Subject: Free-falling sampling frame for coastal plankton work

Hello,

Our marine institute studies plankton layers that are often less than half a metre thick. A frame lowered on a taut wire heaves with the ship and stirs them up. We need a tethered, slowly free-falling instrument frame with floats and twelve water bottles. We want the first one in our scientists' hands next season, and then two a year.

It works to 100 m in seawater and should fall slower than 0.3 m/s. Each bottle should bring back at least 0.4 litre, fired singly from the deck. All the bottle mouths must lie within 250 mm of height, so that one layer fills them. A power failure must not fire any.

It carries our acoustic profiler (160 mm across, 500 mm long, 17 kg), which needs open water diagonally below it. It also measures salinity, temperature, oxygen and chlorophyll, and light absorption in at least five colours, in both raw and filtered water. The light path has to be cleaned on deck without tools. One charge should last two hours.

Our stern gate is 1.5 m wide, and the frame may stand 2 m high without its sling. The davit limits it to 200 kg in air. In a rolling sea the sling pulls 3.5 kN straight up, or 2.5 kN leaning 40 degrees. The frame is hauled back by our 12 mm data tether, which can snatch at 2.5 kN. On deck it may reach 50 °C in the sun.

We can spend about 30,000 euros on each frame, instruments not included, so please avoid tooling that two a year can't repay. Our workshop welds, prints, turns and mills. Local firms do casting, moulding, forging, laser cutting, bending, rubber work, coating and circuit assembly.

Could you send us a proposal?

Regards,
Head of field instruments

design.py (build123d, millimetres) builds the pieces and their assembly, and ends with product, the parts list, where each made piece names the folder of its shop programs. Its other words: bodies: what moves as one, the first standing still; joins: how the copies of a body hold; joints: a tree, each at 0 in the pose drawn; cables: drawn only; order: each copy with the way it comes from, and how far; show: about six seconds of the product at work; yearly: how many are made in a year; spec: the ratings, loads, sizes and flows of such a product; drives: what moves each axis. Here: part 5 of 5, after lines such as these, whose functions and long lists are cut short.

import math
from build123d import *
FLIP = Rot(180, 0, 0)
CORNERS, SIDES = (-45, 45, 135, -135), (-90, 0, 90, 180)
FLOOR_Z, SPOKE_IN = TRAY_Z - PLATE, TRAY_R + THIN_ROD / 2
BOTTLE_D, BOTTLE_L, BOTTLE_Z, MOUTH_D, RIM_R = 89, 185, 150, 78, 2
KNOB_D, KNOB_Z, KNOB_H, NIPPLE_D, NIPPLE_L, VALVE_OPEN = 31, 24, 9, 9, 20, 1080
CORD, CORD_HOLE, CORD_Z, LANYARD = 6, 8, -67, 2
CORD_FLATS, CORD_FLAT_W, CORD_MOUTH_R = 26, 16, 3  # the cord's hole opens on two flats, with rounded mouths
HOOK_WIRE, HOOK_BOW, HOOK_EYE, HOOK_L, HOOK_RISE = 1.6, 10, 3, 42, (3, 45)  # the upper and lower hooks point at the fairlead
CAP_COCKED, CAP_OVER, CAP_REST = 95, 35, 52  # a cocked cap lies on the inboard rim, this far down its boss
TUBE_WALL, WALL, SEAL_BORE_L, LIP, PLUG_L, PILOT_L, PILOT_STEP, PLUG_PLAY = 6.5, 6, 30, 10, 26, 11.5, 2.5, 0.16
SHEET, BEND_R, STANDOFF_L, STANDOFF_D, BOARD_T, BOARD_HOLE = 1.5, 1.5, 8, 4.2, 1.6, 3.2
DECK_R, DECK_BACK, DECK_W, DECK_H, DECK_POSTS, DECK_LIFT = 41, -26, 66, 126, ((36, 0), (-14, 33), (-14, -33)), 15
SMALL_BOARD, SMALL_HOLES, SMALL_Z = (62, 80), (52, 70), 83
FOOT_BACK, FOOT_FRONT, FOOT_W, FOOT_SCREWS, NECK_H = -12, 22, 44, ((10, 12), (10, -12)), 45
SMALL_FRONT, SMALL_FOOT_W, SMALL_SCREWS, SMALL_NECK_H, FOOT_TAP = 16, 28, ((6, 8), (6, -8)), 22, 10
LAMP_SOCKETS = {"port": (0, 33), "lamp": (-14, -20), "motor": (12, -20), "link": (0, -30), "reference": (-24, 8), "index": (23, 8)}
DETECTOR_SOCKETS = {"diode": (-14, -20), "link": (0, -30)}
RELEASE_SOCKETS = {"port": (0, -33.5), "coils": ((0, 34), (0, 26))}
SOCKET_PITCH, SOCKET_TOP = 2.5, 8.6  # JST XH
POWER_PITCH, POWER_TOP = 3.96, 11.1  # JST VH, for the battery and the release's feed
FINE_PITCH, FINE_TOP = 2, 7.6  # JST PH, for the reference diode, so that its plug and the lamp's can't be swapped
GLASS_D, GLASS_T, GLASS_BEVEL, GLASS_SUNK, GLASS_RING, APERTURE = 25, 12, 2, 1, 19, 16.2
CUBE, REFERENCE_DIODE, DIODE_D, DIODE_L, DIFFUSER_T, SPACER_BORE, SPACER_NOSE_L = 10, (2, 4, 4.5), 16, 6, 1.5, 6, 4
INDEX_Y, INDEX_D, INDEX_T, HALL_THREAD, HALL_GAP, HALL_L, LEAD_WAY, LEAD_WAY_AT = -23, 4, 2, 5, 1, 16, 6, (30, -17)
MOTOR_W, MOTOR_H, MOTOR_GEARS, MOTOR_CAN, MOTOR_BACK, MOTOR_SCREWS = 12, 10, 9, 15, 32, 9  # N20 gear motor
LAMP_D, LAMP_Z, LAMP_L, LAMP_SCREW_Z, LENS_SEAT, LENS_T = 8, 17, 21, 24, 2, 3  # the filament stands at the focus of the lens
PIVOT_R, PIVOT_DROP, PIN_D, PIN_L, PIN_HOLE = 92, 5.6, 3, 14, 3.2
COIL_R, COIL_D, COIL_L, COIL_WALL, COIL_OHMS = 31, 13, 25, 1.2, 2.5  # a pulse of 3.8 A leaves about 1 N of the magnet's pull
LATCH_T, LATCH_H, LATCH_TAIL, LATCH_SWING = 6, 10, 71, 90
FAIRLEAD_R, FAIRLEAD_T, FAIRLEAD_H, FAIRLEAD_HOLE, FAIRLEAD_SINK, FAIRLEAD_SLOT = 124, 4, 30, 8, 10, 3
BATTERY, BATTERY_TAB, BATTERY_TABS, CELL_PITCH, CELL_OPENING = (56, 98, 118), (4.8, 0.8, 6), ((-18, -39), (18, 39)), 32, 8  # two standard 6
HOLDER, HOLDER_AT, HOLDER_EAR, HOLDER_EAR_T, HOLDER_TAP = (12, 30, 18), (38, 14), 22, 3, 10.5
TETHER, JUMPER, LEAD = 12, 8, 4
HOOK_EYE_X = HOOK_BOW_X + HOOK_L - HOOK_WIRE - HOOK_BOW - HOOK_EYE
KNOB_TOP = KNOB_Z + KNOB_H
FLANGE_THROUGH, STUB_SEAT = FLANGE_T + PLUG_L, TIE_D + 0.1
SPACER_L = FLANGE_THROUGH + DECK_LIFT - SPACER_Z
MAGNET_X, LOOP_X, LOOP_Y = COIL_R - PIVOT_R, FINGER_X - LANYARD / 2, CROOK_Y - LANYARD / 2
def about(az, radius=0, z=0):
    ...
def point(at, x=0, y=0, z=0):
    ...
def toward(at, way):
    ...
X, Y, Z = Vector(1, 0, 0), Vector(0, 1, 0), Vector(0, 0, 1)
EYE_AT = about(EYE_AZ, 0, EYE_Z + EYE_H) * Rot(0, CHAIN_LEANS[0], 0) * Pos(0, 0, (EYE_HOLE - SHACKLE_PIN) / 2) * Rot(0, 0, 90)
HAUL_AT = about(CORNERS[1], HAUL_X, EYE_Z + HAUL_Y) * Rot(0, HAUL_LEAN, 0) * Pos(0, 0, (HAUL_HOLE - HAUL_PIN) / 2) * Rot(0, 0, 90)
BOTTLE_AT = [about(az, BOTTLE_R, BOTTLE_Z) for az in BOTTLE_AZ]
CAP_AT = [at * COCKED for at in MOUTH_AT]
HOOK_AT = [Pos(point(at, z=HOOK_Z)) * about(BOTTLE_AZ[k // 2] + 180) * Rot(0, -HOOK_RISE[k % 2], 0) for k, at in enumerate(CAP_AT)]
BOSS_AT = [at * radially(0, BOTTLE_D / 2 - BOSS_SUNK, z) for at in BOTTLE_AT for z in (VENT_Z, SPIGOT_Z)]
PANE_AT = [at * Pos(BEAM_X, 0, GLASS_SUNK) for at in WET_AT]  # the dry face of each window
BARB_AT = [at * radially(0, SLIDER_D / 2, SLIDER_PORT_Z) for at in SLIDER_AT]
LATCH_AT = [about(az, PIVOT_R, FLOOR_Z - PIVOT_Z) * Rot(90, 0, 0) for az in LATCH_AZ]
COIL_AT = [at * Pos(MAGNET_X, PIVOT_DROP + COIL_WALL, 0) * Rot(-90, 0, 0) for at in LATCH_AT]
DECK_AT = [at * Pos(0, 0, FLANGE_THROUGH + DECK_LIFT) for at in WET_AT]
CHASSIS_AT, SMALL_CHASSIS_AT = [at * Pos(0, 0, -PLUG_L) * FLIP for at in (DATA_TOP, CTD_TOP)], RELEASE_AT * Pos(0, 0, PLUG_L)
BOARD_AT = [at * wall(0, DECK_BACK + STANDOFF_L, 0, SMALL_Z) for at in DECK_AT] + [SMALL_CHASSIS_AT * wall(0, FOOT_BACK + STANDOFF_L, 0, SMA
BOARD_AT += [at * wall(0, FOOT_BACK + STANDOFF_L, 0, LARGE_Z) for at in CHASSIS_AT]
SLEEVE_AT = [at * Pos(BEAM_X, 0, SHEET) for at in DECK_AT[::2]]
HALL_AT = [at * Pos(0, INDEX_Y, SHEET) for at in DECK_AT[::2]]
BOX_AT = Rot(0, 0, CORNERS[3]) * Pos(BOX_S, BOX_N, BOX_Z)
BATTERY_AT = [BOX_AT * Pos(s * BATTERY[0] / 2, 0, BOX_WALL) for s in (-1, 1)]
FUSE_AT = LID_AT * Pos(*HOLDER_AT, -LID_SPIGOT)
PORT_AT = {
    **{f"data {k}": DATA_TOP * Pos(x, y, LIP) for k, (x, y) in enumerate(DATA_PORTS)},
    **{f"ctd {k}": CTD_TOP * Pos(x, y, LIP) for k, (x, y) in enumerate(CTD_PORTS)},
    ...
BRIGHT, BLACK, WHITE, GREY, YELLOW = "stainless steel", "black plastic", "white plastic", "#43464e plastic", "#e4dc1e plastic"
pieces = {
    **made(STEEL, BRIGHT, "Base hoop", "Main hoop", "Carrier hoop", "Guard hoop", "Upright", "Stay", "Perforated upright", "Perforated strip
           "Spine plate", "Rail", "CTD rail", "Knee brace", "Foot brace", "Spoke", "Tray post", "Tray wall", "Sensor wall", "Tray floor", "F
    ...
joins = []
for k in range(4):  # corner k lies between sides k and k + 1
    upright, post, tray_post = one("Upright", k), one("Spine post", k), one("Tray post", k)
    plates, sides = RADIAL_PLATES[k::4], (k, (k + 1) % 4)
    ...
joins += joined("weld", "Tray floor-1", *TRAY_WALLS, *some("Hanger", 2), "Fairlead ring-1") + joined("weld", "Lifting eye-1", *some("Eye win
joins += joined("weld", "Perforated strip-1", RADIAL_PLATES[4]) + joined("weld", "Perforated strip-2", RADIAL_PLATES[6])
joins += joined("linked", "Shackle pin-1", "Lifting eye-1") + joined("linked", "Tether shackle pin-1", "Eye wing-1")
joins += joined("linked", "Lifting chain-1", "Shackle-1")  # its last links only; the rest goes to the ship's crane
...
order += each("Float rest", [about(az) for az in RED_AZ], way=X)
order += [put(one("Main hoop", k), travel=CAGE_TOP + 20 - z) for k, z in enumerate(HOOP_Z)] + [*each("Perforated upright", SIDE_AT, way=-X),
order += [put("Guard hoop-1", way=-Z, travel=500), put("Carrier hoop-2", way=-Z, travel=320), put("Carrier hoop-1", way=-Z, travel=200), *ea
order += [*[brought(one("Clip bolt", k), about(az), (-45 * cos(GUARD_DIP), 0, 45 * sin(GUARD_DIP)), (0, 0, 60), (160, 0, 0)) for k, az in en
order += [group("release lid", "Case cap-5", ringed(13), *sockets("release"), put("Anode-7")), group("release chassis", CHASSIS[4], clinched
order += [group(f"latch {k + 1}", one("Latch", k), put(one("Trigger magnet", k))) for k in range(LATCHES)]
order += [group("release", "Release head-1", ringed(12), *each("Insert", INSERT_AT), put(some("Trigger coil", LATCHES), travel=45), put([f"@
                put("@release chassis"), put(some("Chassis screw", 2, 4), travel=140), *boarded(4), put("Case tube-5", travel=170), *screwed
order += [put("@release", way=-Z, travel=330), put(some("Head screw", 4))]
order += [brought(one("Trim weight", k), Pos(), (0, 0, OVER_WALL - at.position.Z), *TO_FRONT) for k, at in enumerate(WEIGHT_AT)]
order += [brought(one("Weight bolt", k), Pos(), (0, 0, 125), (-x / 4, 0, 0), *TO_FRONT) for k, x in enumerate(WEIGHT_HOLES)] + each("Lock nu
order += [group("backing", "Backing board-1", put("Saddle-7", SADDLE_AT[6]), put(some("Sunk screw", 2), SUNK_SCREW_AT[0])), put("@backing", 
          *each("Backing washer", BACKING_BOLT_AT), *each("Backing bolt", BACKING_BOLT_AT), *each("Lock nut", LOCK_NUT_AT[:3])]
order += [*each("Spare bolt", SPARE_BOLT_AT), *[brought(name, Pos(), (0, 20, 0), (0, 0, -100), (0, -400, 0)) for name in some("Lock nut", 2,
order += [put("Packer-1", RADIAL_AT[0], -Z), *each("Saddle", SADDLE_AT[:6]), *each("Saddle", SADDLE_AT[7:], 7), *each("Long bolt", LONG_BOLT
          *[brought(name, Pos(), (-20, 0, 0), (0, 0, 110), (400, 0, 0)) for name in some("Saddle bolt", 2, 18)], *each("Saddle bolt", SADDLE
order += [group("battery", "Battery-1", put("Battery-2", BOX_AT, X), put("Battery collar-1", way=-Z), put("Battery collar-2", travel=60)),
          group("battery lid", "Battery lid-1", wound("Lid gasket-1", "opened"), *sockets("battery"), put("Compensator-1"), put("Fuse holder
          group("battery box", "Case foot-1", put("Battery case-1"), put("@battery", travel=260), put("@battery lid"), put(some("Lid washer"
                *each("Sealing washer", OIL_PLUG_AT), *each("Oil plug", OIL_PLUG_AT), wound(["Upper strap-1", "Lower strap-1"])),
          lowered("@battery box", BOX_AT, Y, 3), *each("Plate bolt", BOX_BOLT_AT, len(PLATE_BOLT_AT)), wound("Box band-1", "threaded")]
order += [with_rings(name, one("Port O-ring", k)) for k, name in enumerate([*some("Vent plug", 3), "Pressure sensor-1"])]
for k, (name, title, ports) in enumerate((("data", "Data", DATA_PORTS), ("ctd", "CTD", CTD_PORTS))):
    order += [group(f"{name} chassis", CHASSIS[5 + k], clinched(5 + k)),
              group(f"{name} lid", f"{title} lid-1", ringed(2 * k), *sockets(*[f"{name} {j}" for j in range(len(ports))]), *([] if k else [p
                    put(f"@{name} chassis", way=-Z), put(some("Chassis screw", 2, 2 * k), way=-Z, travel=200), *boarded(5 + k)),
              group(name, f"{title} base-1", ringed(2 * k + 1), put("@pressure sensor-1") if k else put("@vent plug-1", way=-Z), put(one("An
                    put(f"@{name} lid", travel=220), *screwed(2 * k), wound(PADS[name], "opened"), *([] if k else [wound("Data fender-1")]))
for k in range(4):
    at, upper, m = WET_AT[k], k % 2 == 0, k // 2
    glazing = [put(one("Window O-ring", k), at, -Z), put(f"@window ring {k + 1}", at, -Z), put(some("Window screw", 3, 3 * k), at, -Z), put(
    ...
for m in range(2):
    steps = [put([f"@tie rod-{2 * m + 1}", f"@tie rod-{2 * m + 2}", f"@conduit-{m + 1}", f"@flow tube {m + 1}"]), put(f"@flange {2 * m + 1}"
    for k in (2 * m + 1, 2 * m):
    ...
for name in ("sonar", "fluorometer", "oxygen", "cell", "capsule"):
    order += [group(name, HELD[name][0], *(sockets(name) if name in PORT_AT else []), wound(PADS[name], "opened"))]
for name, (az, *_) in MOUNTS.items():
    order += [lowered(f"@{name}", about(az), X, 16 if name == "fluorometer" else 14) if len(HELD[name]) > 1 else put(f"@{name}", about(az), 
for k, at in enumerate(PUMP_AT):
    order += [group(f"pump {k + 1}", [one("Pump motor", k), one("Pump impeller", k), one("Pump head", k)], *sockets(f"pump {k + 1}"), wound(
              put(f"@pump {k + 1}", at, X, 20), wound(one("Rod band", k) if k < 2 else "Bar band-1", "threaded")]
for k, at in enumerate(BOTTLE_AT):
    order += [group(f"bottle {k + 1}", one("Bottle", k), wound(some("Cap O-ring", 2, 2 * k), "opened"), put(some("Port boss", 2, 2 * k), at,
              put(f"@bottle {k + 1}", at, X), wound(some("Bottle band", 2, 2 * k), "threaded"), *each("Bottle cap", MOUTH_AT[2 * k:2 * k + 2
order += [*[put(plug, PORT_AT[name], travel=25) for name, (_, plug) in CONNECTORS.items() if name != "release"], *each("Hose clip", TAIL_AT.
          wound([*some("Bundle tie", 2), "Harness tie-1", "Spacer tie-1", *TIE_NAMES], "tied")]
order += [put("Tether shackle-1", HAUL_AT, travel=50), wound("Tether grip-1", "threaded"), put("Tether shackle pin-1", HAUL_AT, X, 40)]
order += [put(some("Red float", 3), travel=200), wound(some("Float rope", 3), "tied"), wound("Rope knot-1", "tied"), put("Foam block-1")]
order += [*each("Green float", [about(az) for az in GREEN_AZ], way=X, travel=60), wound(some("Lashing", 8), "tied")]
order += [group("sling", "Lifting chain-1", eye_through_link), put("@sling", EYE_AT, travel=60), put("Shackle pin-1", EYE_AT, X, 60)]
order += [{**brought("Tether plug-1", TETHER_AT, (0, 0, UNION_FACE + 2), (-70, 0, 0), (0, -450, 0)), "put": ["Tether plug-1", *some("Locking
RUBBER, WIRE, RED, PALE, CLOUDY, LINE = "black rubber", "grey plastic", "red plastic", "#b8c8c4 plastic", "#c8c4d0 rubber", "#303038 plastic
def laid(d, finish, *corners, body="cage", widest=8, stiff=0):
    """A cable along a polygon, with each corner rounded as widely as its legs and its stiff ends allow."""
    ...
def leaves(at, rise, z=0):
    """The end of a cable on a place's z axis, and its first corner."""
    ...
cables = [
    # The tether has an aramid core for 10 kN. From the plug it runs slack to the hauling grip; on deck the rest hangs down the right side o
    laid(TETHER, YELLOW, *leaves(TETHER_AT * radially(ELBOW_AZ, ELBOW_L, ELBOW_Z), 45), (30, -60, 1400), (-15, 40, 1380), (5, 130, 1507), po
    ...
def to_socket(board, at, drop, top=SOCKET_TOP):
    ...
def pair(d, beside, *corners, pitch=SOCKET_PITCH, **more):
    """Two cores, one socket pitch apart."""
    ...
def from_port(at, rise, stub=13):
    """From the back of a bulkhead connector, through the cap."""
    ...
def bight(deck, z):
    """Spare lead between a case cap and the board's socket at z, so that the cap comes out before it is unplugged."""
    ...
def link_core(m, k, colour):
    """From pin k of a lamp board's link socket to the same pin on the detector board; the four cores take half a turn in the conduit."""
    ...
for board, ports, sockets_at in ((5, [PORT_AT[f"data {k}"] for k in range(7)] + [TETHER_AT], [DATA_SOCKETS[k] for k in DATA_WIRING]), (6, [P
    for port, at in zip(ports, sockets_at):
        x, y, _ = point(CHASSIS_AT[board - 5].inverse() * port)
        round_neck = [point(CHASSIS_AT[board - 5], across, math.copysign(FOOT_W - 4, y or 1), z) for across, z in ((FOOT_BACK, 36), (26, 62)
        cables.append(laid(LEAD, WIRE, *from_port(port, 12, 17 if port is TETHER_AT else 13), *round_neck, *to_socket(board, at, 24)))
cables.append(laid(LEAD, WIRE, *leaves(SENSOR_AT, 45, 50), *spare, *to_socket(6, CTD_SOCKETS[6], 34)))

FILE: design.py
under_wheel = FLANGE_THROUGH + 2 - GLASS_SUNK - (CUBE + REFERENCE_DIODE[2]) / 2
for m in range(2):
    lamp, detector, across = DECK_AT[2 * m], DECK_AT[2 * m + 1], toward(DECK_AT[2 * m], Y)
    cables += [laid(LEAD, WIRE, from_port(PORT_AT[f"meter {m + 1}"], 0)[0], *bight(lamp, SMALL_Z + LAMP_SOCKETS["port"][1]), *to_socket(2 * m, LAMP_SOCKETS["port"], 14)),
               *pair(1.2, across, *leaves(SLEEVE_AT[m], 14, LAMP_Z + LAMP_L), *to_socket(2 * m, LAMP_SOCKETS["lamp"], 20)),
               *pair(1.2, across, *leaves(lamp * Pos(MOTOR_W / 2 - 1, 2), 14, SHEET + MOTOR_BACK - 5), *to_socket(2 * m, Vector(LAMP_SOCKETS["motor"]) + Vector(2 * SOCKET_PITCH, 0), 16)),
               laid(2, WIRE, *leaves(lamp * Pos(MOTOR_W / 2 - 1, -3), 14, SHEET + MOTOR_BACK - 5), *to_socket(2 * m, Vector(LAMP_SOCKETS["motor"]) - Vector(SOCKET_PITCH, 0), 16)),  # encoder
               laid(2, WIRE, *leaves(HALL_AT[m], 40, HALL_L), *to_socket(2 * m, LAMP_SOCKETS["index"], 10)),
               *pair(1.2, across, *leaves(PANE_AT[2 * m] * Pos(CUBE / 2 + 1, 0), under_wheel, (CUBE + REFERENCE_DIODE[2]) / 2), *leaves(lamp * Pos(LEAD_WAY_AT), 80, 2 - DECK_LIFT),
                     *to_socket(2 * m, LAMP_SOCKETS["reference"], 15, FINE_TOP), pitch=FINE_PITCH, widest=3),
               *pair(1.2, across, *leaves(PANE_AT[2 * m + 1], SPACER_L + 40, DIFFUSER_T + DIODE_L), *to_socket(2 * m + 1, DETECTOR_SOCKETS["diode"], 20)),
               *[link_core(m, k, colour) for k, colour in enumerate((RED, BLACK, WHITE, YELLOW))]]
cables.append(laid(LEAD, WIRE, from_port(PORT_AT["release"], 0)[0], *bight(SMALL_CHASSIS_AT, SMALL_Z - RELEASE_SOCKETS["port"][1]), *to_socket(4, RELEASE_SOCKETS["port"], 8, POWER_TOP)))
for k, at in enumerate(COIL_AT):
    x, y = RELEASE_SOCKETS["coils"][k // 6]
    socket_end, over_foot = to_socket(4, (x + (2 * (k % 6) - 5) * SOCKET_PITCH, y), 14 + 10 * (k // 6)), FLOOR_Z + PLUG_L + 12
    round_neck = [(FOOT_BACK, math.copysign(SMALL_FOOT_W - 4, at.position.Y), over_foot)] if at.position.X < FOOT_BACK else []
    lift = 10 * (at.position.X > 0)
    cables += pair(1.2, toward(BOARD_AT[4], X), point(at, z=COIL_L), (at.position.X, at.position.Y, over_foot - 4), *round_neck, (*socket_end[0][:2], over_foot + lift), *socket_end)
minus, first_link, second_link, plus = [leaves(at * Pos(tab), 24, BATTERY[2] + BATTERY_TAB[2]) for at in BATTERY_AT for tab in BATTERY_TABS]
fused, unfused = [leaves(FUSE_AT * Pos(0, y) * FLIP, 24, HOLDER[2]) for y in (-8, 8)]
minus_pin, plus_pin = [leaves(PORT_AT["battery"] * FLIP * Pos(x, 0), 50, 13)[::-1] for x in (-1.5, 1.5)]
cables += [laid(2.5, RED, *plus, *[point(BOX_AT, *corner) for corner in ((45, -40, 165), (-35, -10, 180), (-20, 50, 190))], *unfused[::-1]),  # the bights let the lid be lifted off
           laid(2.5, RED, *fused, *plus_pin),
           laid(2.5, BLACK, *first_link, *second_link[::-1]),  # the two blocks in series
           laid(2.5, BLACK, *minus, *[point(BOX_AT, *corner) for corner in ((-50, 50, 160), (-50, 45, 215), (-50, -30, 205), (-18, -30, 200))], *minus_pin)]

# Each bottle has one loop of high-tear silicone tube through both caps: 6 x 2 bore, 55 Shore A, 170 long when free, its ends whipped onto a barbed nylon plug
# It is stretched 1.4 times and pulls with 35 N shut, and 3 times with 115 N cocked, a quarter of its breaking strain; it is drawn in four runs
# Each cap has its own Dyneema lanyard with a snap hook; the two are sewn into one eye, which lies behind the latch's finger
# To cock a bottle, the slack eye is put on the finger and the lanyards are slipped up the fairlead's slot; then each cap in turn is pulled open and hooked on
for k, at in enumerate(BOTTLE_AT):
    upper, lower = [(CAPS[j], CAP_AT[j]) for j in (2 * k, 2 * k + 1)]
    for s in (1, -1):
        ends = [[body, point(cap, 0, side * (CORD_FLATS + CORD) / 2, CORD_Z), toward(cap, Vector(-0.5, 0, -1) * way)] for (body, cap), side, way in ((upper, s, 1), (lower, -s, -1))]
        cables.append({"d": CORD, "finish": CLOUDY, "through": [ends[0], ["cage", point(at, -20, s * 12, BOTTLE_L / 2), [0, 0, -1]], ends[1]]})
    cables += [laid(CORD, CLOUDY, *[point(cap, 0, side * (CORD_FLATS / 2 + CORD), CORD_Z) for side in (1, -1)], body=body) for body, cap in (upper, lower)]
    latch, body = LATCH_AT[k], f"latch {k + 1}"
    eye = [point(latch, LOOP_X, LOOP_Y, side * (LATCH_T + LANYARD) / 2) for side in (1, -1)]
    cables.append(laid(LANYARD, LINE, *eye, body=body))
    for j, side, start in zip((2 * k, 2 * k + 1), (1, -1), eye):
        lead = Vector(point(latch, FAIRLEAD_R + FAIRLEAD_T / 2 - PIVOT_R, LOOP_Y, side * LANYARD / 2))
        knot = Vector(point(HOOK_AT[j], HOOK_EYE_X + HOOK_EYE))
        rub = [Vector(point(about(CORNERS[0], SPOKE_IN + 26, lead.Z + 2)))] * (j == 10)  # this one lies against a foot brace
        pull, out = ((rub + [knot])[0] - lead).normalized(), toward(latch, X)
        through = [[body, start, out], ["cage", list(lead), out], *[["cage", point(Pos(at)), list(pull)] for at in (lead + pull * 12, *rub)], [HOOKS[j], list(knot), list((knot - lead).normalized())]]
        cables.append({"d": LANYARD, "finish": LINE, "through": through})




def shut(*bottles):
    return {name: angle for k in bottles for j in (2 * k, 2 * k + 1) for name, angle in ((CAPS[j], CAP_SWING), (TILTS[j], -CAP_OVER))}


RUNNING = [f"pump {k + 1}" for k in range(3)] + [f"filter wheel {k + 1}" for k in range(2)]
show = [{"move": {name: 720 for name in RUNNING}, "seconds": 0.8, "steady": True}]
for beat, tripped in enumerate(((2,), (3,), (4,), (5,), (0, 1, 11), (6, 7, 8, 9, 10))):
    show += [{"move": {**{f"latch {k + 1}": LATCH_SWING for k in tripped}, **{name: 900 + 540 * beat for name in RUNNING}}, "seconds": 0.3},
             {"move": {**shut(*tripped), **{name: 1260 + 540 * beat for name in RUNNING}}, "seconds": 0.5}]
show += [{"move": {name: VALVE_OPEN for name, _ in VALVES}, "seconds": 0.8}]

product = {
    "name": "Tethered slow free-fall ocean profiler",
    "yearly": 2,
    "pieces": pieces,
    "bodies": bodies,
    "joins": joins,
    "joints": joints,
    "drives": drives,
    "cables": cables,
    "order": order,
    "show": show,
    "spec": {
        "grams": 177000,
        "volts": 12,
        "loads": [{"on": "Lifting eye-1", "newtons": 3500, "way": [0, 0, 1], "at": point(EYE_AT)},  # twice its weight, for a rolling ship
                  {"on": "Lifting eye-1", "newtons": 2500, "way": toward(EYE_AT, Z), "at": point(EYE_AT)},  # along the leaning chain
                  {"on": "Eye wing-1", "newtons": 2500, "way": [0, 0, 1], "at": point(HAUL_AT)}],  # a snatch on the tether
        "flows": [*[{"of": "water", "bar": 0.2, "in": point(BARB_AT[k + 1], z=20), "out": point(BARB_AT[k], z=20), "bore": 7} for k in (0, 2)],
                  {"of": "water", "bar": 0.02, "in": point(BOTTLE_AT[2], z=BOTTLE_L / 2), "out": point(BOSS_AT[5], z=KNOB_TOP + NIPPLE_L - 3), "bore": 1,
                   "open": {"spigot 3": VALVE_OPEN, **shut(2)}, "shut": {"spigot 3": 0, **shut(2)}}],
    },
}
